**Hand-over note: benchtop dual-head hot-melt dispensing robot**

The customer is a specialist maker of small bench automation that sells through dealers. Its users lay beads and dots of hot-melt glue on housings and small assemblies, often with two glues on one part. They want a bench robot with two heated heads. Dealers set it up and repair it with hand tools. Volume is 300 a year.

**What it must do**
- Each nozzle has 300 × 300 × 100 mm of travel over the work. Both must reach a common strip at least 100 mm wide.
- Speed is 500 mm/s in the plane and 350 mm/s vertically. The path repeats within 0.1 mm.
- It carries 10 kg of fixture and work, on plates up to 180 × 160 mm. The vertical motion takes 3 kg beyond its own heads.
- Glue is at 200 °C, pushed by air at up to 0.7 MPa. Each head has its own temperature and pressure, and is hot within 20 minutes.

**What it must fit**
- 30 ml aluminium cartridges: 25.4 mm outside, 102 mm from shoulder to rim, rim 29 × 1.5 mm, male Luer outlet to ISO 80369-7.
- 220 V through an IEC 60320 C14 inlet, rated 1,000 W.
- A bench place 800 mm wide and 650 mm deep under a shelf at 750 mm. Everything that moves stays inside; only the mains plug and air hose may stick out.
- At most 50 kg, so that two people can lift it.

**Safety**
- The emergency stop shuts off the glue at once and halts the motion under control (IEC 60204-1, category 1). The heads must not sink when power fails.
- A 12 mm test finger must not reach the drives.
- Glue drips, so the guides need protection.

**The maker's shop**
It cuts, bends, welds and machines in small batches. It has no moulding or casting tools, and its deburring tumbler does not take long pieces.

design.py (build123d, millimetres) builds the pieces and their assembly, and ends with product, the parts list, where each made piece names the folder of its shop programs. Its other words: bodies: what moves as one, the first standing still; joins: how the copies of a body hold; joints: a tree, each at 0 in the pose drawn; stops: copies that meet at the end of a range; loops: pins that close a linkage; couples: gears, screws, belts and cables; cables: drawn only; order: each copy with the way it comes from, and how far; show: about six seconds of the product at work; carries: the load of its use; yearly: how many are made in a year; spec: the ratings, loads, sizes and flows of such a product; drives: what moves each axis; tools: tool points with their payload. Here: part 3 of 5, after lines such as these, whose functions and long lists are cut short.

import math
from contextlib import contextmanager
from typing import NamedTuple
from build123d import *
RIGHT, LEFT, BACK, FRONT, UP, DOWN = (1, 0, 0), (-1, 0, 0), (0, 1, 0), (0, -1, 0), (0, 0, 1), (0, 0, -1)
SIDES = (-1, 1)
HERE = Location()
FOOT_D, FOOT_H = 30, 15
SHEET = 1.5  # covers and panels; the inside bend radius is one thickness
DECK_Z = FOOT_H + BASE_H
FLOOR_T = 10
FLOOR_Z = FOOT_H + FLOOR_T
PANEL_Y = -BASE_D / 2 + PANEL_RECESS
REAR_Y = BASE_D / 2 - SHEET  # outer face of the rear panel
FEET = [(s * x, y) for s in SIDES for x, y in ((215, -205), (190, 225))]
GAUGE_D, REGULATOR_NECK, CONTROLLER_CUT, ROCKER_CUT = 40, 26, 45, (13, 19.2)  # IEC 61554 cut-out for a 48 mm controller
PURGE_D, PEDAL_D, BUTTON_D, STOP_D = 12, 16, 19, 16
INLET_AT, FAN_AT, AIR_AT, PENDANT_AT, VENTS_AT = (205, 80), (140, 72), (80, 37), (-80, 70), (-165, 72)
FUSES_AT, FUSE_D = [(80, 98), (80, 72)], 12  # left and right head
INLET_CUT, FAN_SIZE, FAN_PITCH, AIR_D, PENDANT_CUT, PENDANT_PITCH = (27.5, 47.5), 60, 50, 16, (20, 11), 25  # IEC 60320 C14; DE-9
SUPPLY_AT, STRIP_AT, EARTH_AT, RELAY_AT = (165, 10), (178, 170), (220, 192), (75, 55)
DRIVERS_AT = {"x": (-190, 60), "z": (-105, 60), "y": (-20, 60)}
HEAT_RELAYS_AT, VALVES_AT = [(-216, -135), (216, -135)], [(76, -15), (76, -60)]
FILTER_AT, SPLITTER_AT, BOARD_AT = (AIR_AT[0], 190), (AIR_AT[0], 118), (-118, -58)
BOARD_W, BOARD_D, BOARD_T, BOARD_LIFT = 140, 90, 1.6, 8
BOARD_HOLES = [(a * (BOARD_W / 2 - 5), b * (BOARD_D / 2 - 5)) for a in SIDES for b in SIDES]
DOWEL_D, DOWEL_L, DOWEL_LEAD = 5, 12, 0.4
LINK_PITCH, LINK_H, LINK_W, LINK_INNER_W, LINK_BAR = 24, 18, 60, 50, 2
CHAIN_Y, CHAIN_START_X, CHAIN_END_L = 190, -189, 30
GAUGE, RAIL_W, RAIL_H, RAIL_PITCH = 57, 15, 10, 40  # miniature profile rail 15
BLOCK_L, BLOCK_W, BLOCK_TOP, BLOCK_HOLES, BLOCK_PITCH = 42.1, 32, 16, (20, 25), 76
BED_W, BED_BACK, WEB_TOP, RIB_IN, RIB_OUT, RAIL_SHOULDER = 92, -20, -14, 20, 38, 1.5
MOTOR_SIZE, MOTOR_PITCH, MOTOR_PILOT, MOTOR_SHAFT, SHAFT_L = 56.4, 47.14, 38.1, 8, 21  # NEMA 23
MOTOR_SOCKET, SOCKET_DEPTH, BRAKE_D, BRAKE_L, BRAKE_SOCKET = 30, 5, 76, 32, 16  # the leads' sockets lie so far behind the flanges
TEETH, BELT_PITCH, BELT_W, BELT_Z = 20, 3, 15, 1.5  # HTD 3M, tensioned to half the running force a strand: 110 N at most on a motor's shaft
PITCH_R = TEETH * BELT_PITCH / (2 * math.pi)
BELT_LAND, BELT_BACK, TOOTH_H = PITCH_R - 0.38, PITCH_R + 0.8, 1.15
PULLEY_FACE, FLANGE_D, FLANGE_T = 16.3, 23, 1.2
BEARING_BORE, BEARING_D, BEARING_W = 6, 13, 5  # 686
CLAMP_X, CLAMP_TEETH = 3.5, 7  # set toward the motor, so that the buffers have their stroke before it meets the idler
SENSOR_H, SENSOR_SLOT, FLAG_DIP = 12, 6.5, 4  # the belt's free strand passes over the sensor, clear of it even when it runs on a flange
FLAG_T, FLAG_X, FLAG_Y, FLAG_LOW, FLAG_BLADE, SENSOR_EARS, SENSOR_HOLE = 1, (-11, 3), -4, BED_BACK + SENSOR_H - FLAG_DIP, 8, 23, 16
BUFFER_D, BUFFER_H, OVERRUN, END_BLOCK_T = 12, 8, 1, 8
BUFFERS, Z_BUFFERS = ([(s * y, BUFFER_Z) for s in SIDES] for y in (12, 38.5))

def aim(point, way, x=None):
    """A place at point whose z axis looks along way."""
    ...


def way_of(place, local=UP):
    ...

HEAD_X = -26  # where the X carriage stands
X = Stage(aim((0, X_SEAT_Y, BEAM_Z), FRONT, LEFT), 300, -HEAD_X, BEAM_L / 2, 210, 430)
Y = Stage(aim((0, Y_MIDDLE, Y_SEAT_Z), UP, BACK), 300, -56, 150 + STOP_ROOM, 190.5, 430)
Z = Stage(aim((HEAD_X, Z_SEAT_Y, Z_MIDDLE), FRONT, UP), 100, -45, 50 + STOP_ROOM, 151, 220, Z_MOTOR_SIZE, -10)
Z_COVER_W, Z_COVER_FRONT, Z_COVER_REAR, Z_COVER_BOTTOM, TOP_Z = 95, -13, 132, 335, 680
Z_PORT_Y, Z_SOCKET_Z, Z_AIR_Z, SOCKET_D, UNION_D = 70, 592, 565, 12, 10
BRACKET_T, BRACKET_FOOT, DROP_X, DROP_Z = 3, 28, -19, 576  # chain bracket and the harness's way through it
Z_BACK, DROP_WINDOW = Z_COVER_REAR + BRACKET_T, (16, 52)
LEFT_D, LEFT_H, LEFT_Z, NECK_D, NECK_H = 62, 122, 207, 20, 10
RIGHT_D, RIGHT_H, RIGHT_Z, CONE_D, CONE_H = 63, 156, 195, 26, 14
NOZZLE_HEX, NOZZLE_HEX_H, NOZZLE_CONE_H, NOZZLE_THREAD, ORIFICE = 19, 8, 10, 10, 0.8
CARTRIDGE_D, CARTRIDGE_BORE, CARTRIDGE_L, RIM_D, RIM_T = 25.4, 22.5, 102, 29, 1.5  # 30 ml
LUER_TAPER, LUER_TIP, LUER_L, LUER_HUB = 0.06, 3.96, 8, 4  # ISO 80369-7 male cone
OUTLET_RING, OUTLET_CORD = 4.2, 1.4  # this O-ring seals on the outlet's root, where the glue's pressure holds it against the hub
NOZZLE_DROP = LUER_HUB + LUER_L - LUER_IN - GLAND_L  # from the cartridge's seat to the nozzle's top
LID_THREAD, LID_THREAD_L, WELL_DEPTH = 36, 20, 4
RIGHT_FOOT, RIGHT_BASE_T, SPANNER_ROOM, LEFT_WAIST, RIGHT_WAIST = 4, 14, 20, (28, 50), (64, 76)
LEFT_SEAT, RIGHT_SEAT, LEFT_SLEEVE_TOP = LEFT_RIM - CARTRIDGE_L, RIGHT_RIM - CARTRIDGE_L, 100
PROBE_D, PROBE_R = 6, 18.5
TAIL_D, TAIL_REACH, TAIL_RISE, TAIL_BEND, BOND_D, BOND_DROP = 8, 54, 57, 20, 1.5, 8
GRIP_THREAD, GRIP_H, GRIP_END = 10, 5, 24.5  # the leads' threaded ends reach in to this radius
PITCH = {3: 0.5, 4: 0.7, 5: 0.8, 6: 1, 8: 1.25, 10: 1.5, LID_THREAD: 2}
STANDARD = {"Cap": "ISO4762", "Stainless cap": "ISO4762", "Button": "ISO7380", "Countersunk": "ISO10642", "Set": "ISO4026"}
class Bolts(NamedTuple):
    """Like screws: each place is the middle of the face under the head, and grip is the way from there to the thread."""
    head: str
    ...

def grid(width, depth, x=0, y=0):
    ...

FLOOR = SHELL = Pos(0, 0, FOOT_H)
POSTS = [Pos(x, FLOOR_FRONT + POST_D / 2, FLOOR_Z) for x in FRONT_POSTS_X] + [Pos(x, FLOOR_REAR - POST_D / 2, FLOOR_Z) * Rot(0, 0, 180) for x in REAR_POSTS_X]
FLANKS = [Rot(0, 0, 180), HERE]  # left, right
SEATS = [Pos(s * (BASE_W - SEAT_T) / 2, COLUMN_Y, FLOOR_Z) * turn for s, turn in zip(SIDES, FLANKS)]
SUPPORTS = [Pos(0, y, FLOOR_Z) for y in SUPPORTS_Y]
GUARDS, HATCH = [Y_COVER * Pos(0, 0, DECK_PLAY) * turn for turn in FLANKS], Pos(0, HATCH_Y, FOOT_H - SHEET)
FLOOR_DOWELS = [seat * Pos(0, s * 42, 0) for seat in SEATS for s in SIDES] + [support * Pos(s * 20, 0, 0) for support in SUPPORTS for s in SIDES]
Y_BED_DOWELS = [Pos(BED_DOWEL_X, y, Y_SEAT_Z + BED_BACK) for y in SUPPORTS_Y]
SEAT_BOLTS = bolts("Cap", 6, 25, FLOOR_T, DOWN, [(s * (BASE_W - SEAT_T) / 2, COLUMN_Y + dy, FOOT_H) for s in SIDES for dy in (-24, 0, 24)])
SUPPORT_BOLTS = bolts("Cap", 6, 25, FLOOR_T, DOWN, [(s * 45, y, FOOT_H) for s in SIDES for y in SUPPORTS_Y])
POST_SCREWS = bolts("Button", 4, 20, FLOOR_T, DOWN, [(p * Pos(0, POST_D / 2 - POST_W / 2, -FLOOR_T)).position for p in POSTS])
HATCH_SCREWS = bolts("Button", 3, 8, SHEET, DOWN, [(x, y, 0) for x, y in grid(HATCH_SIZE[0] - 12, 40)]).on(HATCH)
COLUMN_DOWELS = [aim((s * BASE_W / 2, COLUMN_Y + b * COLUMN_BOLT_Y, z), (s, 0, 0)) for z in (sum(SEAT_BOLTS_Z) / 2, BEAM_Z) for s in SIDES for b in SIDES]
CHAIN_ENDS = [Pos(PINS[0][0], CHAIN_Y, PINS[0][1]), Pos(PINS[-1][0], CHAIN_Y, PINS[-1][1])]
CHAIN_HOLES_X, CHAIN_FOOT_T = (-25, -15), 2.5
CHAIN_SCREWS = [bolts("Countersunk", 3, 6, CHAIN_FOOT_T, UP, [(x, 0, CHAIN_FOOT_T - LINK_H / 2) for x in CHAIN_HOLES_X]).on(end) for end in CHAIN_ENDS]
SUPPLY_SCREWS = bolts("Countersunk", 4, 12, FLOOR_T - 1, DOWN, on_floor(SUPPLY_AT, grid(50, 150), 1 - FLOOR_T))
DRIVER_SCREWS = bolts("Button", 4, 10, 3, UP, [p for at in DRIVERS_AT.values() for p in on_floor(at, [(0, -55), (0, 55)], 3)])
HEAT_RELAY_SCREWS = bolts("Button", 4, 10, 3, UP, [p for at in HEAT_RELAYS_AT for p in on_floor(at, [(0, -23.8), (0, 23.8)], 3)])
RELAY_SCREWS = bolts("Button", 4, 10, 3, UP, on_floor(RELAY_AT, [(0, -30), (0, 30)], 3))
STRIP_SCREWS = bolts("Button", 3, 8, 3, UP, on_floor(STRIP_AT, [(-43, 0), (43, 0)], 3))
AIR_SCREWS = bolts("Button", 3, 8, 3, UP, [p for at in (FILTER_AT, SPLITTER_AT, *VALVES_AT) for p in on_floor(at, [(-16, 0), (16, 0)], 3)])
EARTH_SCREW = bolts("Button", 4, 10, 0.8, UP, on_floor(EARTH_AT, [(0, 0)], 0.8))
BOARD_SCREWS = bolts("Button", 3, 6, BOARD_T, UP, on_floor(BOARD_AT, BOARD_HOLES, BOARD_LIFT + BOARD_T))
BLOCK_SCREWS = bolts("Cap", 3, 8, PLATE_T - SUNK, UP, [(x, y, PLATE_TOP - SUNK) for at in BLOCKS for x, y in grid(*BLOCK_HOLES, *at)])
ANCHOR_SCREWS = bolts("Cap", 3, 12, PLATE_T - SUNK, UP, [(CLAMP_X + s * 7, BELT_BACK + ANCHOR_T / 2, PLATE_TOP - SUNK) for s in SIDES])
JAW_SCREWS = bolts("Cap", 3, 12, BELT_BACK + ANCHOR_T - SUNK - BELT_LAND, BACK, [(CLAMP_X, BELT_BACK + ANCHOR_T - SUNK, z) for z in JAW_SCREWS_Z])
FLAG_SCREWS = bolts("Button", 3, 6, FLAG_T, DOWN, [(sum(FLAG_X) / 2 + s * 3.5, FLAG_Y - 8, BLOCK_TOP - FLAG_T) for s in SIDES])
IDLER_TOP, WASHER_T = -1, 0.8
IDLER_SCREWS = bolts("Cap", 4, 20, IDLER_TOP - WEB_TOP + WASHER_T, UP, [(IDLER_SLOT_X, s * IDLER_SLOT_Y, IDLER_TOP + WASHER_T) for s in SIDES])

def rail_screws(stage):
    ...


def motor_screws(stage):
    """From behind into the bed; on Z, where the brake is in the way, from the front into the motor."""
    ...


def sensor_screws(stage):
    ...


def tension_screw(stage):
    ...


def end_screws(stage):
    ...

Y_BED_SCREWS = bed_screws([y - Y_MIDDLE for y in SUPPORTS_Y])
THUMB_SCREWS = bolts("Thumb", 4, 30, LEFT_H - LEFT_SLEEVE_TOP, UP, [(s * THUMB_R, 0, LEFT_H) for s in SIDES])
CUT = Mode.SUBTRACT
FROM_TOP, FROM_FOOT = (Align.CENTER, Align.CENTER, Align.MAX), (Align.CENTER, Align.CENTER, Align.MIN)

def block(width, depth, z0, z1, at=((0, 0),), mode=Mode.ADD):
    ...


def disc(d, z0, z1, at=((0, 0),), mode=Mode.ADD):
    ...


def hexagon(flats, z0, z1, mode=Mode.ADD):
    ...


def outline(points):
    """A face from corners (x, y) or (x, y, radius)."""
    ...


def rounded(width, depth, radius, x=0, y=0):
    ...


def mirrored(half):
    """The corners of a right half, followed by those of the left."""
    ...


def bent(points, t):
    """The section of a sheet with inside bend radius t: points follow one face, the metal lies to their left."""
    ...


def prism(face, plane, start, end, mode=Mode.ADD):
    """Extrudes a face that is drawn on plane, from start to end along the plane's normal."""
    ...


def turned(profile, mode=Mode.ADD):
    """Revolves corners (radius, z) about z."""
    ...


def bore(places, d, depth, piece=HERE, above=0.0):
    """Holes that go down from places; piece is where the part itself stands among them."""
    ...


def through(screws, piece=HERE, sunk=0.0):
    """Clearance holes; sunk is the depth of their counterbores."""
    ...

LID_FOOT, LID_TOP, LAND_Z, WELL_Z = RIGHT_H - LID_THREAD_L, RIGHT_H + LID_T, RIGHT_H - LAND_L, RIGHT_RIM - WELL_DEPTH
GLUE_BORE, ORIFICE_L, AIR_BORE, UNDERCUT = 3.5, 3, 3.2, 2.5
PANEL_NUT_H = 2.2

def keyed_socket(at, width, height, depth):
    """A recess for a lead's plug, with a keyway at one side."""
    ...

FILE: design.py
def make_rotor(length):
    with BuildPart() as rotor:
        disc(MOTOR_SHAFT, 4.1 - length, SHAFT_L)
        chamfer(rotor.edges().group_by(Axis.Z)[-1], 0.5)
        disc(38, 12.1 - length, -8.1)
        block(MOTOR_SHAFT, 2, SHAFT_L - 15, SHAFT_L, [(0, MOTOR_SHAFT / 2 + 0.5)], CUT)  # the flat
    return rotor.part


def make_brake():
    with BuildPart() as brake:
        disc(BRAKE_D, -BRAKE_L, 0)
        chamfer(brake.edges().group_by(Axis.Z)[0], 1)
        turned([(BRAKE_D / 2 - 1, -8), (BRAKE_D / 2, -8), (BRAKE_D / 2, -5), (BRAKE_D / 2 - 1, -5)], CUT)  # the armature's gap
        keyed_socket(aim((-BRAKE_D / 2, 0, -BRAKE_SOCKET), LEFT, UP), 8, 6, SOCKET_DEPTH)
    return brake.part


def pulley_rim():
    """Teeth and flanges, about the belt's middle."""
    disc(2 * BELT_LAND, -PULLEY_FACE / 2, PULLEY_FACE / 2)
    with PolarLocations(BELT_LAND, TEETH, 180 / TEETH):
        Box(2 * (TOOTH_H + 0.1), 1.8, PULLEY_FACE, mode=CUT)
    for z in (-PULLEY_FACE / 2 - FLANGE_T, PULLEY_FACE / 2):
        disc(FLANGE_D, z, z + FLANGE_T)


PULLEY_SCREWS = Bolts("Set", 3, 3, 0, [aim((0, MOTOR_SHAFT / 2 + 2.5, 0), BACK), aim((MOTOR_SHAFT / 2 + 3, 0, 0), RIGHT)])  # under the belt; the first bears on the flat


def make_motor_pulley():
    with BuildPart() as pulley:
        pulley_rim()
        disc(MOTOR_SHAFT, -20, 20, mode=CUT)
        bore(PULLEY_SCREWS.places, 3, 4, above=3)
    return pulley.part


def make_idler_pulley():
    with BuildPart() as pulley:
        pulley_rim()
        disc(BEARING_D - 0.01, -20, BEARING_W, mode=CUT)
        disc(BEARING_D - 1.6, -20, 20, mode=CUT)
    return pulley.part


def make_inner_ring():
    with BuildPart() as ring:
        disc(8.2, 0, BEARING_W)
        disc(BEARING_BORE, 0, BEARING_W, mode=CUT)
    return ring.part


def make_outer_ring():
    with BuildPart() as ring:
        disc(BEARING_D, 0, BEARING_W)
        disc(8.4, 0, BEARING_W, mode=CUT)
        for z in (0, BEARING_W - 0.3):  # the shields lie back
            disc(11.2, z, z + 0.3, mode=CUT)
    return ring.part


def make_shoulder_screw():
    with BuildPart() as screw:
        turned([(0, -9.5), (2.5, -9.5), (2.5, 0), (3, 0), (3, 2 * BEARING_W), (5, 2 * BEARING_W), (5, 2 * BEARING_W + 4.5), (0, 2 * BEARING_W + 4.5)])
        hexagon(3, 2 * BEARING_W + 2, 2 * BEARING_W + 4.5, CUT)
    return screw.part


def belt_teeth(stage):
    return round(2 * (stage.motor - stage.idler) / BELT_PITCH) + TEETH


def tooth_phase(stage):
    """From the idler's top to the first tooth, so that the teeth lie in the jaw's grooves."""
    return (stage.stands + CLAMP_X - stage.idler) % BELT_PITCH


def make_belt(stage):
    """Round the idler at the origin and the motor's pulley at +x."""
    span, half_turn = stage.motor - stage.idler, math.pi * PITCH_R

    def spot(s, r):
        s %= 2 * (span + half_turn)
        far = s >= span + half_turn
        s -= far * (span + half_turn)
        a = max(s - span, 0) / PITCH_R
        x, y = min(s, span) + r * math.sin(a), r * math.cos(a)
        return (span - x, -y) if far else (x, y)

    tooth = [(-0.9, BELT_LAND + 0.02), (-0.5, BELT_LAND - TOOTH_H), (0.5, BELT_LAND - TOOTH_H), (0.9, BELT_LAND + 0.02)]
    inside = [spot(tooth_phase(stage) + k * BELT_PITCH + s, r) for k in range(belt_teeth(stage)) for s, r in tooth]
    with BuildSketch() as back:
        with Locations((span / 2, 0)):
            SlotCenterToCenter(span, 2 * BELT_BACK)
    with BuildPart() as belt:
        prism(Face(back.face().outer_wire(), [Wire.make_polygon(inside)]), Plane.XY, -BELT_W / 2, BELT_W / 2)
    return belt.part


def make_home_sensor():
    with BuildPart() as sensor:
        block(7, SENSOR_EARS + 7, -3, 0)
        block(6, 13.4, 0, SENSOR_H)
        block(6, 5, SENSOR_H - SENSOR_SLOT, SENSOR_H, mode=CUT)
        disc(3.4, -3, 0, [(0, s * SENSOR_EARS / 2) for s in SIDES], CUT)
        keyed_socket(aim((0, 0, -3), DOWN, RIGHT), 8, 3.6, 3)
    return sensor.part


# ================================================================ bought pieces: drag chain
def chain_plates(x0, x1, pins, bores):
    """Side plates from x0 to x1, lapped where they meet a neighbour: thinned outside round a pin, inside round a bore."""
    inner, lap = LINK_INNER_W / 2, (LINK_W - LINK_INNER_W) / 4
    with BuildSketch() as plate:
        with Locations(((x0 + x1) / 2, 0)):
            SlotOverall(x1 - x0, LINK_H)
    for s in SIDES:
        prism(plate.face(), Plane.XZ, *sorted((s * inner, s * LINK_W / 2)))
        for (x, way), layer in [(p, (inner + lap - 0.1, LINK_W / 2)) for p in pins] + [(b, (inner, inner + lap + 0.1)) for b in bores]:
            low, high = sorted(s * v for v in layer)
            bore([aim((x, -low, 0), BACK)], LINK_H + 0.6, high - low)
            prism(rounded(15, LINK_H + 2, 0.5, x + way * 2), Plane.XZ, low, high, CUT)
    for x, _ in pins:
        with Locations(*[aim((x, s * (inner + 1), 0), (0, s, 0)) for s in SIDES]):
            Cylinder(3, 2 * lap - 1, align=FROM_FOOT)
    for x, _ in bores:
        bore([aim((x, LINK_W / 2, 0), BACK)], 6.1, LINK_W)


def make_chain_link():
    with BuildPart() as link:
        chain_plates(-LINK_H / 2, LINK_PITCH + LINK_H / 2, [(0, -1)], [(LINK_PITCH, 1)])
        for z in (-LINK_H / 2, LINK_H / 2 - LINK_BAR):
            block(7, LINK_INNER_W, z, z + LINK_BAR, [(LINK_PITCH / 2, 0)])
    return link.part


def make_chain_end(pins, bores):
    with BuildPart() as end:
        chain_plates(-CHAIN_END_L, LINK_H / 2, pins, bores)
        block(CHAIN_END_L - 10, LINK_W, -LINK_H / 2, CHAIN_FOOT_T - LINK_H / 2, [(-5 - CHAIN_END_L / 2, 0)])
        block(6, 4, -LINK_H / 2, CHAIN_FOOT_T - LINK_H / 2, [(-CHAIN_END_L - 3, 8 * k) for k in range(-2, 3)])  # the harness is tied to this comb; its ties are left out
        through(CHAIN_SCREWS[0], CHAIN_ENDS[0])
    return end.part


def make_grommet():
    w, h = DROP_WINDOW
    with BuildPart() as grommet:
        prism(rounded(w, h, 6), Plane.XY, -BRACKET_T, 0)
        for z in (-BRACKET_T - 1.5, 0):
            prism(rounded(w + 4, h + 4, 8), Plane.XY, z, z + 1.5)
        prism(rounded(w - 6, h - 6, 3), Plane.XY, -BRACKET_T - 1.5, 1.5, CUT)
    return grommet.part


# ================================================================ bought pieces: panels; the panel's face is z = 0
def make_controller():
    with BuildPart() as case:
        block(48, 48, 0, 9)
        chamfer(case.edges().group_by(Axis.Z)[-1], 1)
        block(41, 28, 8.4, 9, [(0, 7)], CUT)  # display
        block(43, 10, 8.4, 9, [(0, -15)], CUT)  # keypad
        block(44.4, 44.4, -84, 0)
        block(10, 5.3, -84, -80, [(s * 17.2, 6.2 * (k - 2.5)) for s in SIDES for k in range(6)], CUT)  # terminals
        block(2.5, 1, -72, -40, [(5 * k, 21.7) for k in range(-3, 4)], CUT)  # vents
    return case.part


def make_controller_keys():
    with BuildPart() as keys:
        block(43, 10, 8.4, 9, [(0, -15)])
        block(7.5, 5, 9, 9.8, [(10 * (k - 1.5), -15) for k in range(4)])
    return keys.part


def make_controller_clamp():
    with BuildPart() as clamp:
        block(47.8, 47.8, -SHEET - 10, -SHEET)
        block(22, 47.2, -SHEET - 28, -SHEET)
        block(44.4, 44.4, -40, 0, mode=CUT)
    return clamp.part


def make_gauge():
    with BuildPart() as case:
        turned([(0, -32), (7, -32), (7, -22), (GAUGE_D / 2, -22, 2), (GAUGE_D / 2, 0), (22.5, 0), (22.5, 6, 2), (18.5, 6), (18.5, 2), (0, 2)])
        disc(5, -32, -26, mode=CUT)
        disc(1.5, -3, 2, mode=CUT)
    return case.part


def make_gauge_dial():
    with BuildPart() as dial:
        disc(37, 2, 2.6)
        disc(3, 2, 2.6, mode=CUT)
        with Locations((0, 0, 2.6)), PolarLocations(15, 21, -45, 270, endpoint=True):
            Box(3, 0.5, 0.6, mode=CUT)
    return dial.part


def make_gauge_pointer():
    with BuildPart() as pointer:
        disc(4.5, 2.6, 3.8)
        disc(1.5, -3, 2.6)  # arbor
        prism(outline([(-1.6, -7), (1.6, -7), (0.3, 15), (-0.3, 15)]), Plane.XY.rotated((0, 0, 130)), 3.2, 3.8)
    return pointer.part


def make_gauge_clamp():
    with BuildPart() as clamp:
        prism(bent([(22, -SHEET), (22, -23), (-22, -23), (-22, -SHEET)][::-1], 1), Plane.YZ, -9, 9)
        disc(14, -23, -22, mode=CUT)
    return clamp.part


REGULATOR_PORTS = [(-6.5, -6), (6.5, -6), (0, 6.5)]


def make_regulator():
    with BuildPart() as body:
        block(30, 30, -36, -SHEET)
        fillet(body.edges().filter_by(Axis.Z), 4)
        disc(REGULATOR_NECK, -SHEET, 8)
        disc(5, -36, -30, REGULATOR_PORTS, CUT)
    return body.part


def make_regulator_ring():
    with BuildPart() as ring:
        turned([(REGULATOR_NECK / 2, 0), (19, 0), (19, 5), (17, 7), (REGULATOR_NECK / 2, 7)])
        with PolarLocations(19.6, 12):
            Cylinder(1.2, 20, mode=CUT)
    return ring.part


def make_regulator_knob():
    with BuildPart() as knob:
        turned([(0, 8), (12.5, 8), (11.5, 26, 2), (0, 26)])
        with Locations((0, 0, 12)), PolarLocations(12.6, 12):
            Cylinder(1.4, 20, align=FROM_FOOT, mode=CUT)
    return knob.part


def snap_body(width, height, depth):
    """A body for a cut-out of that size, with a barb at top and bottom."""
    prism(rounded(width - 0.2, height - 0.2, 1), Plane.XY, -depth, 0)
    top = height / 2
    prism(outline(mirrored([(top + 0.5, -SHEET - 0.05), (top - 0.1, -SHEET - 6)])), Plane.YZ, -4, 4)
    block(width, 1.2, -depth, -1, [(0, s * (top - 1.6)) for s in SIDES], CUT)


def make_rocker_switch():
    with BuildPart() as housing:
        block(15, 21, 0, 2)
        snap_body(*ROCKER_CUT, 12.5)
        block(11, 16, 0.5, 2, mode=CUT)
        block(4.8, 0.8, -20, -12.5, [(0, y) for y in (-5.5, 0, 5.5)])
    return housing.part


def make_rocker():
    with BuildPart() as rocker:
        prism(outline([(-7.9, 0.5), (7.9, 0.5), (7.4, 5), (0, 3), (-7.9, 2.5)]), Plane.YZ, -5.4, 5.4)
    return rocker.part


def make_purge_button():
    with BuildPart() as button:
        turned([(0, -22), (5, -22), (5, -12), (PURGE_D / 2, -12), (PURGE_D / 2, 0), (8.5, 0), (8.5, 4, 1), (6, 4), (6, 8, 1.5), (0, 8)])
    return button.part


def round_socket(d, front, back, pins):
    """An aviation socket, fitted from behind the panel."""
    turned([(0, -back), (d / 2, -back), (d / 2, -SHEET - 2), (d / 2 + 1.5, -SHEET - 2), (d / 2 + 1.5, -SHEET), (d / 2, -SHEET), (d / 2, front), (d / 2 - 1.3, front), (d / 2 - 1.3, -0.5), (0, -0.5)])
    if pins:
        disc(2, -0.5, front - 2, [(s * 3.8, 0) for s in SIDES])


def make_pedal_socket():
    with BuildPart() as socket:
        round_socket(PEDAL_D, 10, 13, True)
    return socket.part


def make_head_socket():
    with BuildPart() as socket:
        round_socket(SOCKET_D, 8, 10, False)
    return socket.part


def plug_body():
    turned([(0, -0.5), (4.65, -0.5), (4.65, 8), (SOCKET_D / 2, 8), (SOCKET_D / 2, 2.2), (7.5, 2.2), (7.5, 11, 0.8), (6.5, 11), (6.5, 25), (4.5, 28), (4.5, 33.5), (0, 33.5)])
    block(14, 5, 28.5, 33)  # cable clamp


def make_head_plug():
    with BuildPart() as plug:
        plug_body()
    return plug.part


def make_metal_button():
    with BuildPart() as button:
        turned([(0, -32), (8, -32), (8, -16), (BUTTON_D / 2, -16), (BUTTON_D / 2, 0), (11, 0), (11, 0.8), (9, 2), (7.6, 2), (7.6, 1), (7.25, 1), (7.25, 2.3), (0, 2.3)])
    return button.part


def make_stop_body():
    with BuildPart() as body:
        turned([(0, -32), (7.8, -32), (7.8, -10), (STOP_D / 2, -10), (STOP_D / 2, 0), (10, 0), (10, 4), (0, 4)])
    return body.part


def make_stop_head():
    with BuildPart() as head:
        turned([(0, 4), (7, 4), (7, 6.5), (11, 6.5), (12, 12), (15, 13), (15, 18, 2.5), (0, 20)])
    return head.part


def make_mains_inlet():
    with BuildPart() as inlet:
        block(31, 51.5, 0, 3)
        snap_body(*INLET_CUT, 24)
        prism(outline(mirrored([(12, -21.5), (12, -10), (7.5, -5.5)])), Plane.XY, -13, 3, CUT)
        block(2, 4, -13, 0, [(-7, -15), (7, -15), (0, -11)])  # pins
        block(22, 6, 3, 3.6, [(0, 0.3)])  # fuse drawer
        block(19, 13, 3, 6, [(0, 14)])  # rocker
        block(4.8, 0.8, -32, -24, [(-7, -10), (7, -10), (7, -18)])
    return inlet.part


def make_fuse_holder():
    with BuildPart() as holder:
        turned([(0, -30), (5, -30), (5, -12), (FUSE_D / 2, -12), (FUSE_D / 2, 0), (7.5, 0), (7.5, 2), (5.5, 2), (5.5, 8, 1), (0, 8)])
        block(12, 1.2, 6.5, 8, mode=CUT)  # the cap's slot
        block(0.5, 4.8, -36, -30, [(s * 3, 0) for s in SIDES])
    return holder.part


def make_fan():
    with BuildPart() as fan:
        prism(rounded(FAN_SIZE, FAN_SIZE, 4), Plane.XY, -25, 0)
        disc(57, -25, 0, mode=CUT)
        disc(31, -24, 0)
        block(58, 4, -3, 0)
        with Locations((0, 0, -14)), PolarLocations(21, 7):
            Box(12, 17, 1, rotation=(50, 0, 0))
        disc(4, -25, 0, grid(FAN_PITCH, FAN_PITCH), CUT)
    return fan.part


def make_pendant_socket():
    with BuildPart() as socket:
        block(31, 12.5, -SHEET - 6, -SHEET)
        block(19, 10.5, -SHEET - 12, -SHEET)
        prism(outline(mirrored([(6.8, -4, 2), (8.2, 4, 2)])), Plane.XY, -SHEET, 4.5)
        disc(1.1, 0, 4.5, [(2.77 * (k - 2), 1.42) for k in range(5)] + [(2.77 * (k - 1.5), -1.42) for k in range(4)], CUT)
        disc(3, -SHEET - 6, -SHEET, [(s * PENDANT_PITCH / 2, 0) for s in SIDES], CUT)
    return socket.part


def make_bulkhead(d, tube, out, back):
    """A push-in union, fitted from behind the panel."""
    with BuildPart() as union:
        disc(d, -back, out - 3)
        hexagon(d + 3, -SHEET - 4, -SHEET)
        disc(tube + 2, out - 3, out)
        disc(tube + 5, out - 1.2, out)  # release collar
        disc(tube + 0.1, -back, out, mode=CUT)
    return union.part


FITTING_H = 14


def make_fitting():
    with BuildPart() as fitting:
        turned([(1.25, -4), (2.5, -4), (2.5, 0), (4.9, 0), (4.9, FITTING_H - 2.2), (3, FITTING_H - 2.2), (3, FITTING_H - 1.1), (4, FITTING_H - 1.1), (4, FITTING_H), (2.05, FITTING_H), (2.05, 2), (1.25, 2)])
        with BuildSketch():
            RegularPolygon(5, 6, major_radius=False)
            Circle(2.5, mode=CUT)
        extrude(amount=4)
    return fitting.part

# ================================================================ bought pieces: on the floor plate
def make_power_supply():
    with BuildPart() as supply:
        block(115, 198, 0, 30, [(0, -8.5)])
        block(115, 215, 0, 1.5)
        block(87, 15, 0, 17, [(11, 98)])
        block(1.5, 15, 0, 25, [(53.75 - 9.5 * k, 98) for k in range(10)])
        disc(6.5, 17, 19.5, [(49 - 9.5 * k, 99) for k in range(9)])
        block(80, 4, 29, 30, [(0, 9 * k - 15) for k in range(10)], CUT)  # vents
        for r in (30, 23, 16):  # fan grille
            revolve(Plane.XZ.offset(68) * outline([(r - 4, 29), (r, 29), (r, 30), (r - 4, 30)]), Axis((0, -68, 0), UP), mode=CUT)
        disc(4, 0, 4, grid(50, 150), CUT)
    return supply.part


def make_stepper_driver():
    with BuildPart() as driver:
        block(76, 118, 0, 3)
        block(64, 100, 3, 34, [(-6, 0)])
        block(3, 100, 29, 34, [(8 * k - 34, 0) for k in range(5)], CUT)
        block(12, 28, 3, 24, [(32, -32)])  # step, direction, enable
        block(12, 44, 3, 24, [(32, 24)])  # supply, windings
        disc(4.5, 0, 3, [(0, -55), (0, 55)], CUT)
    return driver.part


def make_heat_relay():
    with BuildPart() as relay:
        block(45, 60, 0, 23)
        block(10, 24, 3, 23, [(0, -30), (0, 30)], CUT)
        block(11, 17, 14, 23, grid(25.4, 53.6), CUT)
        disc(7, 14, 17, grid(25.4, 48.6))
        disc(4.5, 0, 3, [(0, -23.8), (0, 23.8)], CUT)
    return relay.part


def make_stop_relay():
    with BuildPart() as relay:
        block(16, 68, 0, 3)
        block(33, 50, 0, 36)
        block(6.3, 0.8, 36, 45, [(s * 8, y) for s in SIDES for y in (-18, 4, 18)])
        disc(4.5, 0, 3, [(0, -30), (0, 30)], CUT)
    return relay.part


def make_terminal_strip():
    with BuildPart() as strip:
        block(94, 22, 0, 3)
        block(77.5, 22, 0, 12)
        block(1.5, 22, 12, 18, [(9.5 * k, 0) for k in range(-4, 5)])
        disc(6.5, 12, 15, [(9.5 * (k - 3.5), s * 5.5) for k in range(8) for s in SIDES])
        for x in (9.5 * (4 - k) for k in (1, 5, 7)):  # shorting links, from that pole to the next
            prism(bent([(x + 4.75, 12), (x + 4.75, 19.2), (x - 4.75, 19.2), (x - 4.75, 12)], 0.8), Plane.XZ, -2.5, 2.5)
        disc(3.4, 0, 3, [(-43, 0), (43, 0)], CUT)
    return strip.part


def make_earth_lug():
    with BuildPart() as lug:
        disc(8, 0, 0.8)
        block(4, 14, 0, 0.8, [(0, 7)])
        block(4, 7, 0, 4, [(0, 11)])
        disc(4.3, 0, 0.8, mode=CUT)
    return lug.part


STUD_FLANGE, STUD_FLANGE_T, STUD_TOP = 10, 1, 11


def make_weld_stud():
    """Its flange is welded flat to the sheet, and is the lug's bare seat."""
    with BuildPart() as stud:
        disc(STUD_FLANGE, 0, STUD_FLANGE_T)
        disc(4, 0, STUD_TOP)
        chamfer(stud.edges().group_by(Axis.Z)[-1], 0.5)
    return stud.part


def make_nut():
    with BuildPart() as nut:
        hexagon(7, 0, 3.2)
        disc(4, 0, 3.2, mode=CUT)
    return nut.part


def air_foot():
    block(40, 12, 0, 3)
    disc(3.4, 0, 3, [(-16, 0), (16, 0)], CUT)


AIR_H = AIR_AT[1] - FLOOR_Z


def make_air_filter():
    with BuildPart() as body:
        air_foot()
        with Locations(aim((0, 0, AIR_H), BACK)):
            Cylinder(10.5, 40)
            Cylinder(7.5, 64)
            Cylinder(4.05, 64, mode=CUT)
    return body.part


def make_air_splitter():
    with BuildPart() as body:
        air_foot()
        block(24, 24, 0, 22)
        bore([aim((0, 12, AIR_H), BACK)], 8.1, 16)
        disc(4.1, AIR_H, 22, [(-6, -2), (6, -2)], CUT)
    return body.part


VALVE_PORTS = [(-6, -6), (6, -6)]


def make_valve():
    with BuildPart() as valve:
        air_foot()
        block(25, 26, 0, 18, [(0, -4)])
        with Locations(aim((0, 9, 10), BACK)):
            Cylinder(9.5, 18, align=FROM_FOOT)  # coil
        disc(5, 12, 18, VALVE_PORTS, CUT)
        bore([aim((0, -17, 8), FRONT)], 3, 5)  # exhaust
    return valve.part


# ================================================================ bought pieces: in the heads
def make_cartridge():
    """Its shoulder lies on z = 0."""
    r, inner, tip, rim = CARTRIDGE_D / 2, CARTRIDGE_BORE / 2, -LUER_HUB - LUER_L, CARTRIDGE_L - RIM_T
    with BuildPart() as cartridge:
        turned([(1, tip), (LUER_TIP / 2, tip), ((LUER_TIP + LUER_TAPER * LUER_L) / 2, -LUER_HUB), (4, -LUER_HUB), (4, 0), (r, 0), (r, rim), (RIM_D / 2, rim), (RIM_D / 2, CARTRIDGE_L),
                (inner, CARTRIDGE_L), (inner, 3), (1, 1)])
    return cartridge.part


def make_piston():
    r = CARTRIDGE_BORE / 2 + 0.04  # its skirt presses on the wall
    with BuildPart() as piston:
        turned([(0, -2), (r, 0), (r, 14), (r - 1.2, 14), (r - 1.2, 1.5), (0, 0)])
    return piston.part


def make_o_ring(d, cord):
    with BuildPart() as ring:
        Torus((d + cord) / 2, cord / 2)
    return ring.part


def make_probe(length):
    with BuildPart() as probe:
        disc(PROBE_D, 0, length)
        chamfer(probe.edges().filter_by(GeomType.CIRCLE), 0.4)
    return probe.part


def make_lead_conduit():
    """The grey tail of the left barrel; its collar and a back nut clamp the jacket's wall."""
    with BuildPart() as conduit:
        with BuildLine(Plane.XZ):
            FilletPolyline((GRIP_END, 0), (TAIL_REACH, 0), (TAIL_REACH, TAIL_RISE), radius=TAIL_BEND)
        with BuildSketch(Plane.YZ.offset(GRIP_END)):
            Circle(TAIL_D / 2)
            Circle(TAIL_D / 2 - 1, mode=CUT)
        sweep()
        with BuildSketch(Plane.YZ.offset(LEFT_D / 2)):
            RegularPolygon(5, 6, major_radius=False)
            Circle(TAIL_D / 2 - 1, mode=CUT)
        extrude(amount=2)
    return conduit.part


def make_lead_grip():
    with BuildPart() as grip:
        hexagon(12, 0, GRIP_H)
        disc(GRIP_THREAD, GRIP_END - RIGHT_D / 2, 0)
        disc(LEAD_D, -RIGHT_D, GRIP_H, mode=CUT)
    return grip.part


COUPLER_H = 35


def make_lead_coupler():
    with BuildPart() as coupler:
        turned([(0, 0), (5.5, 0), (6.5, 3), (6.5, 8), (7.5, 8), (7.5, 19, 1), (6.5, 19), (6.5, 27), (4.5, 30), (4.5, COUPLER_H), (0, COUPLER_H)])
        block(13, 5, 30, COUPLER_H - 0.5)
    return coupler.part


LEAD_D, TUBE_D = 6, 4


def make_cable_tie():
    """Round a head's lead at the origin and its air tube at +y."""
    with BuildPart() as tie:
        with BuildSketch(Plane.XY.offset(-1.25)):
            with Locations((0, TUBE_D / 2)):
                SlotOverall(LEAD_D + TUBE_D + 2, LEAD_D + 2, rotation=90)
                SlotOverall(LEAD_D + TUBE_D, LEAD_D, rotation=90, mode=CUT)
        extrude(amount=2.5)
        block(4, 4, -2, 2, [(0, 9.6)])
    return tie.part


def make_lead_tie():
    """Round the right lead alone."""
    with BuildPart() as tie:
        disc(LEAD_D + 2, -1.25, 1.25)
        disc(LEAD_D, -1.25, 1.25, mode=CUT)
        block(4, 4, -2, 2, [(0, 5.6)])
    return tie.part


# ================================================================ the pieces' list
ALLOY, PROFILE, ALLOY_SHEET, STEEL_SHEET = "aluminium 6061-T6", "aluminium 6063-T6", "aluminium 5052-H32", "steel DC01"
ANODISED, WHITE, BLUE, BLACK, RED, IVORY = "anodised aluminium", "#eeeeea paint", "#1f66b0 paint", "black plastic", "#c8161e plastic", "#f2f2ee plastic"
PIECES = {}


def made(material, finish, *names):
    PIECES.update({name: {"folder": name.lower().replace(" ", "_"), "material": material, "finish": finish} for name in names})


def bought(name, sold_as, material, finish, grams, *threads, **more):
    PIECES[name] = {"bought": sold_as, "material": material, "finish": finish, "grams": grams, **({"threads": list(threads)} if threads else {}), **more}


def thread(male, d, start, end, pitch=None, at=HERE):
    return {"male": male, "d": d, "pitch": pitch or PITCH[d], "from": list((at * Pos(0, 0, start)).position), "to": list((at * Pos(0, 0, end)).position)}


def nuts(d, start, end, points):
    return [thread(False, d, start, end, at=Pos(x, y, 0)) for x, y in points]


made(ALLOY, "aluminium", "Floor plate", "Left sleeve", "Right sleeve")
made(ALLOY, ANODISED, "Column seat", "Y support", "Panel post", "Idler block", "Belt anchor", "Belt jaw", "Y end block", "Saddle", "Table cheek", "Table", "Beam end plate",
     "X carriage", "Carriage arm", "Z end block", "Z stop", "Z slide", "Z yoke", "Crossbar", "Head saddle", "Head strap")
made(PROFILE, ANODISED, "Y bed", "Z bed", "X beam", "Column")
made(STEEL_SHEET, WHITE, "Base shell", "Instrument panel", "Rear panel", "Y cover", "Deck guard")
made(STEEL_SHEET, "zinc steel", "Home flag", "Chain bracket")
made(ALLOY_SHEET, BLUE, "Z cover", "Z side", "Z lid")
made(ALLOY_SHEET, "polished aluminium", "Beam cover")
made(ALLOY_SHEET, ANODISED, "Beam back", "Motor hatch", "Panel trim", "Barrel guard", "Rear screen")
made("acetal (POM)", BLACK, "Column cap", "Harness cap")
made("PTFE", IVORY, "Left jacket", "Right jacket", "Right cone")
made("PPS-GF40", "#eeead8 plastic", "Left lid", "Right lid", "Left plug", "Right plug", "Cartridge clip", "Left bracket", "Right bracket")  # lids and plugs hold 280 N at 0.7 MPa, hot
made("brass C360", "brass", "Left nozzle", "Right nozzle")
made("FR4", "green plastic", "Motion board")
for hand, shoulder, seat in (("Left", -NECK_H, LEFT_SEAT), ("Right", RIGHT_BASE_T, RIGHT_SEAT)):
    PIECES[f"{hand} nozzle"]["threads"] = [thread(True, NOZZLE_THREAD, seat - NOZZLE_DROP, shoulder + UNDERCUT)]
    PIECES[f"{hand} sleeve"]["threads"] = [thread(False, NOZZLE_THREAD, shoulder, seat)]
PIECES["Right sleeve"]["threads"].append(thread(False, LID_THREAD, LAND_Z, LID_FOOT - 2))
PIECES["Right lid"]["threads"] = [thread(True, LID_THREAD, LID_FOOT, RIGHT_H - 3)]
PIECES["Washer"], PIECES["Dowel"] = {"bought": "ISO7089 M4"}, {"bought": f"ISO2338 {DOWEL_D}x{DOWEL_L}"}
PIECES["Nut"] = {"bought": "ISO4032 M4"}
PIECES["O-ring"], PIECES["Outlet ring"] = ({"bought": f"ORING {size}", "material": "rubber FKM"} for size in ("19x2", f"{OUTLET_RING}x{OUTLET_CORD}"))

MOTORS = {"X": (56, "stepper motor NEMA 23, 56 long, 2.8 A, 1.2 N m", 480, 220), "Y": (76, "stepper motor NEMA 23, 76 long, 2.8 A, 1.9 N m", 720, 330),
          "Z": (65, "stepper motor NEMA 24, 65 long, 2.8 A, 2.1 N m, with 24 V 15 W power-off brake 2 N m", 660, 270)}
STAGES = {"X": X, "Y": Y, "Z": Z}
for axis, (_, sold_as, stator_grams, rotor_grams) in MOTORS.items():
    bought(f"{axis} stator", sold_as, "steel", "black paint", stator_grams, *nuts(4, 0, -5, grid(MOTOR_PITCH, MOTOR_PITCH) if axis == "Z" else []))
    bought(f"{axis} rotor", sold_as, "steel", "steel", rotor_grams)
    teeth = belt_teeth(STAGES[axis])
    bought(f"{axis} belt", f"steel-corded timing belt HTD {teeth * BELT_PITCH}-3M-{BELT_W}", "rubber", "black rubber", round(teeth / 8), flexible=True)
bought("Z brake", MOTORS["Z"][1], "steel", "zinc steel", 650)
bought("Long rail", "miniature profile rail MGN15, 430 long", "hardened steel", "steel", 456)
bought("Short rail", "miniature profile rail MGN15, 220 long", "hardened steel", "steel", 233)
bought("Rail block", "recirculating ball block MGN15C", "hardened steel", "steel", 59, *nuts(3, BLOCK_TOP, BLOCK_TOP - 4, grid(*BLOCK_HOLES)))
bought("Motor pulley", "hubless timing pulley HTD 20-3M-15, bore 8", "aluminium", "aluminium", 10, *[thread(False, 3, 1, -2.5, at=p) for p in PULLEY_SCREWS.places])
bought("Idler pulley", "toothed idler HTD 20-3M-15, bore 13", "aluminium", "aluminium", 8)
bought("Bearing inner ring", "ball bearing 686-ZZ, 6 x 13 x 5", "bearing steel", "steel", 1)
bought("Bearing outer ring", "ball bearing 686-ZZ, 6 x 13 x 5", "bearing steel", "steel", 2)
bought("Shoulder screw", "shoulder screw 6 x 10, M5", "steel", "blackened steel", 6, thread(True, 5, 0, -9.5))
bought("Home sensor", f"slotted optical sensor 24 V 15 mA, 5 mm gap, {SENSOR_H} high", "PC", BLACK, 4)
bought("Buffer", f"rubber buffer {BUFFER_D} x {BUFFER_H}, 70 Shore A, M4 stud", "rubber", "black rubber", 2, thread(True, 4, 0, END_BLOCK_T))
bought("Foot", "rubber foot 30 x 15, M8 stud", "rubber", "black rubber", 22, thread(True, 8, 0, FLOOR_T))
bought("Hole plug", "hole plug 25 mm, flat head 30, panel 0.8 to 3.2", "PA6", IVORY, 2)
bought("Grommet", "oblong rubber grommet 16 x 52 for a 3 mm wall", "rubber", "black rubber", 3)
bought("Chain link", "drag chain link 14 x 50, pitch 24, with opening bars", "PA6", BLACK, 7.5)
bought("Fixed chain end", "drag chain end bracket 14 x 50, with bores and tie comb", "PA6", BLACK, 8)
bought("Moving chain end", "drag chain end bracket 14 x 50, with pins and tie comb", "PA6", BLACK, 8)

CONTROLLER, PRESSURE_GAUGE = "PID temperature controller 48 x 48, 220 V 3 W, type K input, 12 V output", "panel pressure gauge 40 mm, 0 to 1 MPa"
REGULATOR, ROCKER, STOP = "air regulator 0.01 to 0.7 MPa, relieving, M5 ports", "lit rocker switch 250 V 6 A, snap-in", "emergency stop switch 16 mm, 2 NC, 24 V 3 A"
bought("Controller", CONTROLLER, "ABS", BLACK, 140)
bought("Controller keys", CONTROLLER, "PET", "#7d8890 plastic", 1)
bought("Controller clamp", "panel mounting clip for a 48 mm instrument", "PA6", IVORY, 6)
bought("Gauge", PRESSURE_GAUGE, "steel", "chrome", 55, *nuts(5, -32, -26, [(0, 0)]))
bought("Gauge dial", PRESSURE_GAUGE, "aluminium", "#aab4d2 paint", 2)
bought("Gauge pointer", PRESSURE_GAUGE, "aluminium", "black paint", 0.2)
bought("Gauge clamp", "panel mounting clip for a 40 mm gauge", "steel", "zinc steel", 12)
bought("Regulator", REGULATOR, "zinc", "grey paint", 110, thread(True, REGULATOR_NECK, 0, 8, 1.5), *nuts(5, -36, -30, REGULATOR_PORTS))
bought("Regulator knob", REGULATOR, "acetal (POM)", BLACK, 8)
bought("Regulator ring", "ring nut M26 x 1.5", "acetal (POM)", RED, 5, thread(False, REGULATOR_NECK, 0, 7, 1.5))
bought("Rocker switch", ROCKER, "PA6", BLACK, 4)
bought("Rocker", ROCKER, "PC", RED, 1)
bought("Purge button", "push button switch 12 mm, 24 V 1 A", "PA6", "#14904a plastic", 5, thread(True, PURGE_D, 0, -12, 1))
bought("Pedal socket", "aviation socket GX16, 2 pins", "zinc", "chrome", 11, thread(True, PEDAL_D, 0, 10, 1))
bought("Head socket", "aviation socket GX12, 5 pins, 250 V 3 A", "zinc", "chrome", 6, thread(True, SOCKET_D, 0, 8, 1))
bought("Head plug", "aviation plug GX12, 5 pins, with cable clamp", "zinc", "chrome", 14, thread(False, SOCKET_D, 2.2, 8, 1))
bought("Metal button", "stainless push button switch 19 mm, 24 V 2 A", "stainless steel", "stainless steel", 18, thread(True, BUTTON_D, 0, -16, 1))
bought("Stop switch", STOP, "PA6", BLACK, 12, thread(True, STOP_D, 0, -10, 1))
bought("Stop mushroom", STOP, "PC", RED, 6)
bought("Air union", "bulkhead push-in union for 4 mm tube", "brass", "chrome", 9, thread(True, UNION_D, 0, 8, 1))
bought("Air inlet", "bulkhead push-in union for 8 mm tube", "brass", "chrome", 25, thread(True, AIR_D, 0, 8, 1))
for d in (TAIL_D, UNION_D, SOCKET_D, PEDAL_D, BUTTON_D):
    bought(f"Panel nut M{d}", f"thin nut M{d} x 1", "brass", "chrome", d / 10, thread(False, d, 0, PANEL_NUT_H, 1))
bought("Fitting", "all-metal push-in fitting M5 for 4 mm tube, with FKM seals and sealing washer", "brass", "chrome", 4, thread(True, 5, 0, -4))
bought("Mains inlet", "mains inlet IEC C14, 250 V, with switch and 6.3 A fuse, snap-in", "PA6", BLACK, 25)
bought("Fuse holder", "panel fuse holder 5 x 20, 250 V, with T 1 A fuse", "PA6", BLACK, 7, thread(True, FUSE_D, 0, -12, 1))
bought("Fan", "fan 60 x 25, 24 V 2 W", "PBT", BLACK, 55, *nuts(4, 0, -25, grid(FAN_PITCH, FAN_PITCH)))
bought("Pendant socket", "D-sub socket DE-9 with M3 bushes", "steel", "zinc steel", 8, *nuts(3, -SHEET, -SHEET - 6, [(s * PENDANT_PITCH / 2, 0) for s in SIDES]))
bought("Power supply", "enclosed switching power supply 220 V to 24 V 14.6 A 350 W", "aluminium", "aluminium", 760, *nuts(4, 0, 4, grid(50, 150)))
bought("Stepper driver", "microstepping driver 20 to 50 V, 4.2 A peak", "aluminium", "black paint", 280)
bought("Heat relay", "solid-state relay 240 V 10 A, 3 to 32 V input", "PBT", BLACK, 100)
bought("Stop relay", "power relay 24 V coil 2 W, 2 contacts 25 A", "PBT", BLACK, 85)
bought("Terminal strip", "barrier terminal strip, 8 poles, 300 V 15 A, with three shorting links", "PA6", BLACK, 45)
bought("Earth lug", "ring terminal M4", "copper", "tin", 1)
bought("Steel stud", "earthing weld stud M4 x 10 with 10 mm flange", "steel", "copper", 1.6, thread(True, 4, STUD_FLANGE_T, STUD_TOP))
bought("Alloy stud", "aluminium earthing weld stud M4 x 10 with 10 mm flange", "aluminium", "aluminium", 0.6, thread(True, 4, STUD_FLANGE_T, STUD_TOP))
bought("Standoff", "hexagon standoff M3 x 8", "brass", "brass", 2, thread(True, 3, 0, -6), thread(False, 3, BOARD_LIFT, BOARD_LIFT - 6))
bought("Air filter", "in-line air filter 5 micron for 8 mm tube, 1 MPa", "PC", "grey plastic", 25)
bought("Air splitter", "push-in manifold, 8 mm to two 4 mm tubes", "PBT", BLACK, 15)
bought("Valve", "3/2 solenoid valve 24 V 2.5 W, 0.8 MPa, M5 ports", "aluminium", "black paint", 70, *nuts(5, 18, 12, VALVE_PORTS))
bought("Thumb screw", "thumb screw M4 x 30 with knurled phenolic knob", "stainless steel", BLACK, 5, thread(True, 4, 0, -THUMB_SCREWS.length))
bought("Disc spring", "disc spring DIN 2093 A, 8 x 4.2 x 0.4, 210 N", "spring steel", "blackened steel", 0.1)
bought("Cartridge", "hot-melt cartridge 30 ml with flanged rim and Luer outlet", "aluminium", "aluminium", 30)
bought("Piston", "cartridge piston 22.5", "PTFE", IVORY, 2)
bought("Heater", "cartridge heater 6 x 50, 220 V 150 W, with earth lead", "stainless steel", "stainless steel", 11)
bought("Thermocouple", "type K thermocouple probe 6 x 30", "stainless steel", "stainless steel", 5)
bought("Thermal cut-out", "thermal fuse 240 C, 250 V 10 A, in a 6 x 25 sleeve", "stainless steel", "stainless steel", 4)
bought("Lead grip", "cord grip M10 x 1 for a 6 mm lead", "brass", "chrome", 5, thread(True, GRIP_THREAD, 0, GRIP_END - RIGHT_D / 2, 1))
bought("Lead conduit", "pliable glass-fibre and silicone conduit 8 mm with M8 x 1 end and GX12 coupler", "silicone", "#77776f plastic", 3, thread(True, TAIL_D, GRIP_END, LEFT_D / 2, 1, at=aim((0, 0, 0), RIGHT)))
bought("Lead coupler", PIECES["Lead conduit"]["bought"], "zinc", "chrome", 24)
for name in ("Cable tie", "Lead tie"):
    bought(name, "cable tie 2.5 x 100", "PA6", BLACK, 0.3, flexible=True)

# ================================================================ copies, and the order in which they go together
COPIES, BODIES, GROUPS, JOINS = {}, {"frame": []}, [], []
JOINTS, STOPS, COUPLES, DRIVES = [], [], [], []


def listed(vector):
    return [round(v, 4) + 0.0 for v in vector]


def place(name, places, body="frame"):
    """Adds copies of a piece to a body and gives their names."""
    names = []
    for p in [places] if isinstance(places, Location) else places:
        COPIES.setdefault(name, []).append(p)
        names.append(last(name))
    BODIES.setdefault(body, []).extend(names)
    return names


def step(names, way=None, travel=60, **more):
    return [{"put": names, **({"from": listed(way), "travel": travel} if way else {}), **more}]


def put(name, places, way=None, travel=60, body="frame"):
    return step(place(name, places, body), way, travel)


def insert(name, places, travel, body="frame", sense=1):
    """Each copy comes in along its own z axis."""
    ways = {}
    for p in places:
        ways.setdefault(tuple(listed(sense * way_of(p))), []).extend(place(name, p, body))
    return [s for way, names in ways.items() for s in step(names, way, travel)]


def screw(screws, body="frame", on=HERE, travel=0):
    name = f"{screws.head} screw M{screws.size}x{screws.length}"
    PIECES[name] = {"bought": f"{STANDARD[screws.head]} M{screws.size}x{screws.length}", "finish": "blackened steel" if screws.head in ("Cap", "Set") else "stainless steel"}
    return insert(name, screws.on(on).places, travel or screws.length + 6, body)


def group(name, steps, way, travel=60):
    """Built aside, then put in as one."""
    GROUPS.append({"group": name, "steps": steps})
    return step([f"@{name}"], way, travel)


def last(name, back=0):
    return f"{name}-{len(COPIES[name]) - back}"


def join(how, a, b):
    JOINS.append([a, b, how])


def dowels(places, into, body="frame", deep=DOWEL_L / 2):
    """Light presses, m6 in H7; into names the copy that each goes into, or one for all."""
    steps = []
    for p, copy in zip(places, [into] * len(places) if isinstance(into, str) else into):
        steps += insert("Dowel", [p * Pos(0, 0, -deep)], DOWEL_L, body)
        join("press", last("Dowel"), copy)
    return steps


def both(name):
    return [f"{name}-1", f"{name}-2"]


def from_front(name, at, d, body="frame", also=()):
    """A panel part that goes in from outside; its nut is behind the panel."""
    return (step([copy for piece in (name, *also) for copy in place(piece, at, body)], way_of(at), 40)
            + put(f"Panel nut M{d}", at * Pos(0, 0, -SHEET - PANEL_NUT_H), -way_of(at), 34, body))


def from_behind(name, at, d, body="frame"):
    return put(name, at, -way_of(at), 20, body) + put(f"Panel nut M{d}", at, way_of(at), 20, body)


def belt_drive(axis, fixed, moving):
    """Motor, sensor, idler, belt and clamp of one axis."""
    stage, low = STAGES[axis], axis.lower()
    frame, carriage = stage.frame, stage.frame * Pos(stage.stands, 0, 0)
    out, across, rotor, idler = way_of(frame), way_of(frame, BACK), f"{low} rotor", f"{low} idler"
    mesh = [Rot(0, 0, 90 - 180 / TEETH - math.degrees((tooth_phase(stage) - run) % BELT_PITCH / PITCH_R)) for run in (stage.motor - stage.idler, 0)]
    flange, wheel, axle = frame * Pos(stage.motor, 0, stage.seat), frame * Pos(stage.motor, 0, BELT_Z) * mesh[0], frame * Pos(stage.idler, 0, BELT_Z)
    motor = place(f"{axis} stator", flange * Rot(0, 0, -90 * (axis == "Y")), fixed) + place(f"{axis} rotor", flange * mesh[0], rotor)
    if axis == "Z":
        motor += place("Z brake", flange * Pos(0, 0, -MOTORS[axis][0]), fixed)
    steps = group(f"{low} motor", step(motor) + put("Motor pulley", wheel, out, 30, rotor) + screw(PULLEY_SCREWS, rotor, wheel), -out, 90)
    steps += screw(motor_screws(stage), fixed, frame)
    steps += put("Home sensor", frame * Pos(stage.sensor, FLAG_Y, BED_BACK), -out, 20, fixed) + screw(sensor_screws(stage), fixed, frame)
    pulley = put("Idler pulley", axle * mesh[1], body=idler)
    for seat in (axle, axle * Pos(0, 0, -BEARING_W)):
        pulley += step(place("Bearing outer ring", seat, idler) + place("Bearing inner ring", seat, fixed), -out, 20)
        join("press", last("Bearing outer ring"), last("Idler pulley"))
    slider = frame * Pos(stage.idler, 0, 0)
    tensioner = put("Idler block", slider, body=fixed) + group(f"{low} idler pulley", pulley, out, 20) + put("Shoulder screw", axle * Pos(0, 0, -BEARING_W), out, 30, fixed)
    steps += group(f"{low} tensioner", tensioner, out, 50)
    steps += step(place(f"{axis} belt", axle, fixed), in_place="wound")  # a closed belt, looped over the idler while its block is still loose
    steps += put("Washer", [p * Pos(0, 0, -WASHER_T) for p in IDLER_SCREWS.on(slider).places], out, 30, fixed) + screw(IDLER_SCREWS, fixed, slider)
    steps += put("Belt anchor", carriage, out, 40, moving) + put("Belt jaw", carriage, out, 40, moving) + screw(JAW_SCREWS, moving, carriage)
    for name, at in ((rotor, wheel), (idler, axle)):
        JOINTS.append({"name": name, "type": "hinge", "on": fixed, "moves": name, "at": listed(at.position), "axis": listed(out)})
    sense = -1 if axis == "X" else 1  # the X motor is at the left
    COUPLES.append({"follows": rotor, "drive": low, "ratio": -sense * 360 / (TEETH * BELT_PITCH), "between": [last("Motor pulley"), last("Belt jaw")], "belt": f"{axis} belt-1"})
    COUPLES.append({"follows": idler, "drive": rotor, "ratio": 1, "between": [last("Idler pulley"), last("Motor pulley")], "belt": f"{axis} belt-1"})
    return steps


def guides(axis, fixed, moving):
    """Two rails, and two blocks on each, run on from either end."""
    stage = STAGES[axis]
    frame, carriage = stage.frame, stage.frame * Pos(stage.stands, 0, 0)
    out, along = way_of(frame), way_of(frame, RIGHT)
    steps = put("Short rail" if axis == "Z" else "Long rail", [frame * Pos(0, s * GAUGE / 2, 0) for s in SIDES], out, 40, fixed) + screw(rail_screws(stage), fixed, frame)
    for side in SIDES:
        steps += put("Rail block", [carriage * Pos(side * BLOCK_PITCH / 2, s * GAUGE / 2, 0) for s in SIDES], side * along, stage.end - side * stage.stands, moving)
    return steps


def rider(axis, moving, plate, fittings=()):
    """The plate on the four blocks; its flag and other fittings go onto it first."""
    carriage = STAGES[axis].frame * Pos(STAGES[axis].stands, 0, 0)
    out = way_of(carriage)
    riding = put(plate, carriage, body=moving) + put("Home flag", carriage, -out, 20, moving) + screw(FLAG_SCREWS, moving, carriage) + list(fittings)
    return group(f"{axis.lower()} plate", riding, out, 50) + screw(BLOCK_SCREWS, moving, carriage) + screw(ANCHOR_SCREWS, moving, carriage)


def buffered(name, at, face, spots, body):
    """An end block with its buffers; face is the place whose x axis goes into it."""
    return put(name, at, body=body) + insert("Buffer", [face * aim((0, y, z), RIGHT) for y, z in spots], 20, body, -1)


def slide_joint(axis, fixed, moving, plate, buffers, way, holding, speed):
    """holding: the motor's torque in N m; half of it is left at speed."""
    stage, low = STAGES[axis], axis.lower()
    sense = way_of(stage.frame, RIGHT).dot(Vector(way))
    ends = [round(sense * (s * stage.travel / 2 - stage.stands)) for s in SIDES]
    at = (stage.frame * Pos(stage.stands, GAUGE / 2, RAIL_H / 2)).position
    JOINTS.insert(0 if axis != "Z" else 2, {"name": low, "type": "slide", "on": fixed, "moves": moving, "at": listed(at), "axis": list(way), "range": sorted(ends)})
    STOPS.extend({"joint": low, "at": end, "between": [f"{plate}-1", buffer]} for end, buffer in zip(ends, buffers))  # the controller stops there, the buffer 1 mm later
    peak = 1000 * holding / PITCH_R
    DRIVES.append({"joint": low, "by": [f"{axis} stator-1", f"{axis} rotor-1"], "rated": int(peak / 2), "peak": int(peak), "speed": speed, "brake": axis == "Z"})


def standing(at, z=0):
    return Pos(*at, FLOOR_Z + z)


def build_floor():
    steps = put("Floor plate", FLOOR) + put("Foot", [Pos(x, y, FOOT_H) for x, y in FEET], DOWN, 20) + dowels(FLOOR_DOWELS, "Floor plate-1")
    for name, places, screws in (("Column seat", SEATS, SEAT_BOLTS), ("Y support", SUPPORTS, SUPPORT_BOLTS), ("Panel post", POSTS, POST_SCREWS)):
        steps += put(name, places, UP) + screw(screws)
    for k in range(2):
        steps += dowels(COLUMN_DOWELS[2 * k:2 * k + 2], f"Column seat-{k + 1}")
    for name, spots, screws in (("Power supply", [SUPPLY_AT], SUPPLY_SCREWS), ("Stepper driver", DRIVERS_AT.values(), DRIVER_SCREWS), ("Heat relay", HEAT_RELAYS_AT, HEAT_RELAY_SCREWS),
                                ("Stop relay", [RELAY_AT], RELAY_SCREWS), ("Terminal strip", [STRIP_AT], STRIP_SCREWS), ("Earth lug", [EARTH_AT], EARTH_SCREW)):
        steps += put(name, [standing(at) for at in spots], UP) + screw(screws)
    for name, spots in (("Air filter", [FILTER_AT]), ("Air splitter", [SPLITTER_AT]), ("Valve", VALVES_AT)):
        steps += put(name, [standing(at) for at in spots], UP)
    steps += screw(AIR_SCREWS) + insert("Fitting", [standing(at) * Pos(x, y, 18) for at in VALVES_AT for x, y in VALVE_PORTS], 20)
    steps += put("Standoff", [standing(BOARD_AT) * Pos(x, y, 0) for x, y in BOARD_HOLES], UP, 20)
    return steps + put("Motion board", standing(BOARD_AT, BOARD_LIFT), UP) + screw(BOARD_SCREWS)


def build_y_axis():
    steps = dowels(Y_BED_DOWELS, both("Y support")) + group("y unit", put("Y bed", Y.frame) + belt_drive("Y", "frame", "table"), UP, 120) + screw(Y_BED_SCREWS, on=Y.frame)
    steps += put("Motor hatch", HATCH, DOWN, 10) + screw(HATCH_SCREWS) + guides("Y", "frame", "table")
    for k, turn in enumerate(FLANKS):
        at = Y.frame * turn * Pos(Y.end, 0, 0)
        steps += group(f"y end {k + 1}", buffered("Y end block", at, at, BUFFERS, "frame"), way_of(at, RIGHT), 30)
    slide_joint("Y", "frame", "table", "Saddle", [last("Buffer", 2), last("Buffer")], BACK, 1.9, 500)
    return steps + screw(end_screws(Y), on=Y.frame) + screw(tension_screw(Y), on=Y.frame)


# Earth studs
STUDS = {"Instrument panel": aim((68, PANEL_Y + SHEET, 78), BACK, UP), "Rear panel": aim((200, REAR_Y - SHEET, 118), FRONT, UP), "Base shell": aim((228, 110, DECK_Z - SHEET), DOWN, RIGHT)}
SIDE_STUDS = [aim((HEAD_X + s * (Z_COVER_W / 2 - SHEET), Z_PORT_Y + 20, Z_AIR_Z), (-s, 0, 0), (0, -s, 0)) for s in SIDES]


def earthed(name, at, stud, kind="Steel stud", body="frame"):
    """A painted sheet with the stud for its earth wire."""
    way, seat = way_of(stud), stud * Pos(0, 0, STUD_FLANGE_T)
    steps = put(name, at, body=body) + put(kind, stud, way, 10, body) + put("Earth lug", seat, way, 15, body) + put("Nut", seat * Pos(0, 0, 0.8), way, 15, body)
    join("weld", last(kind), last(name))
    return steps
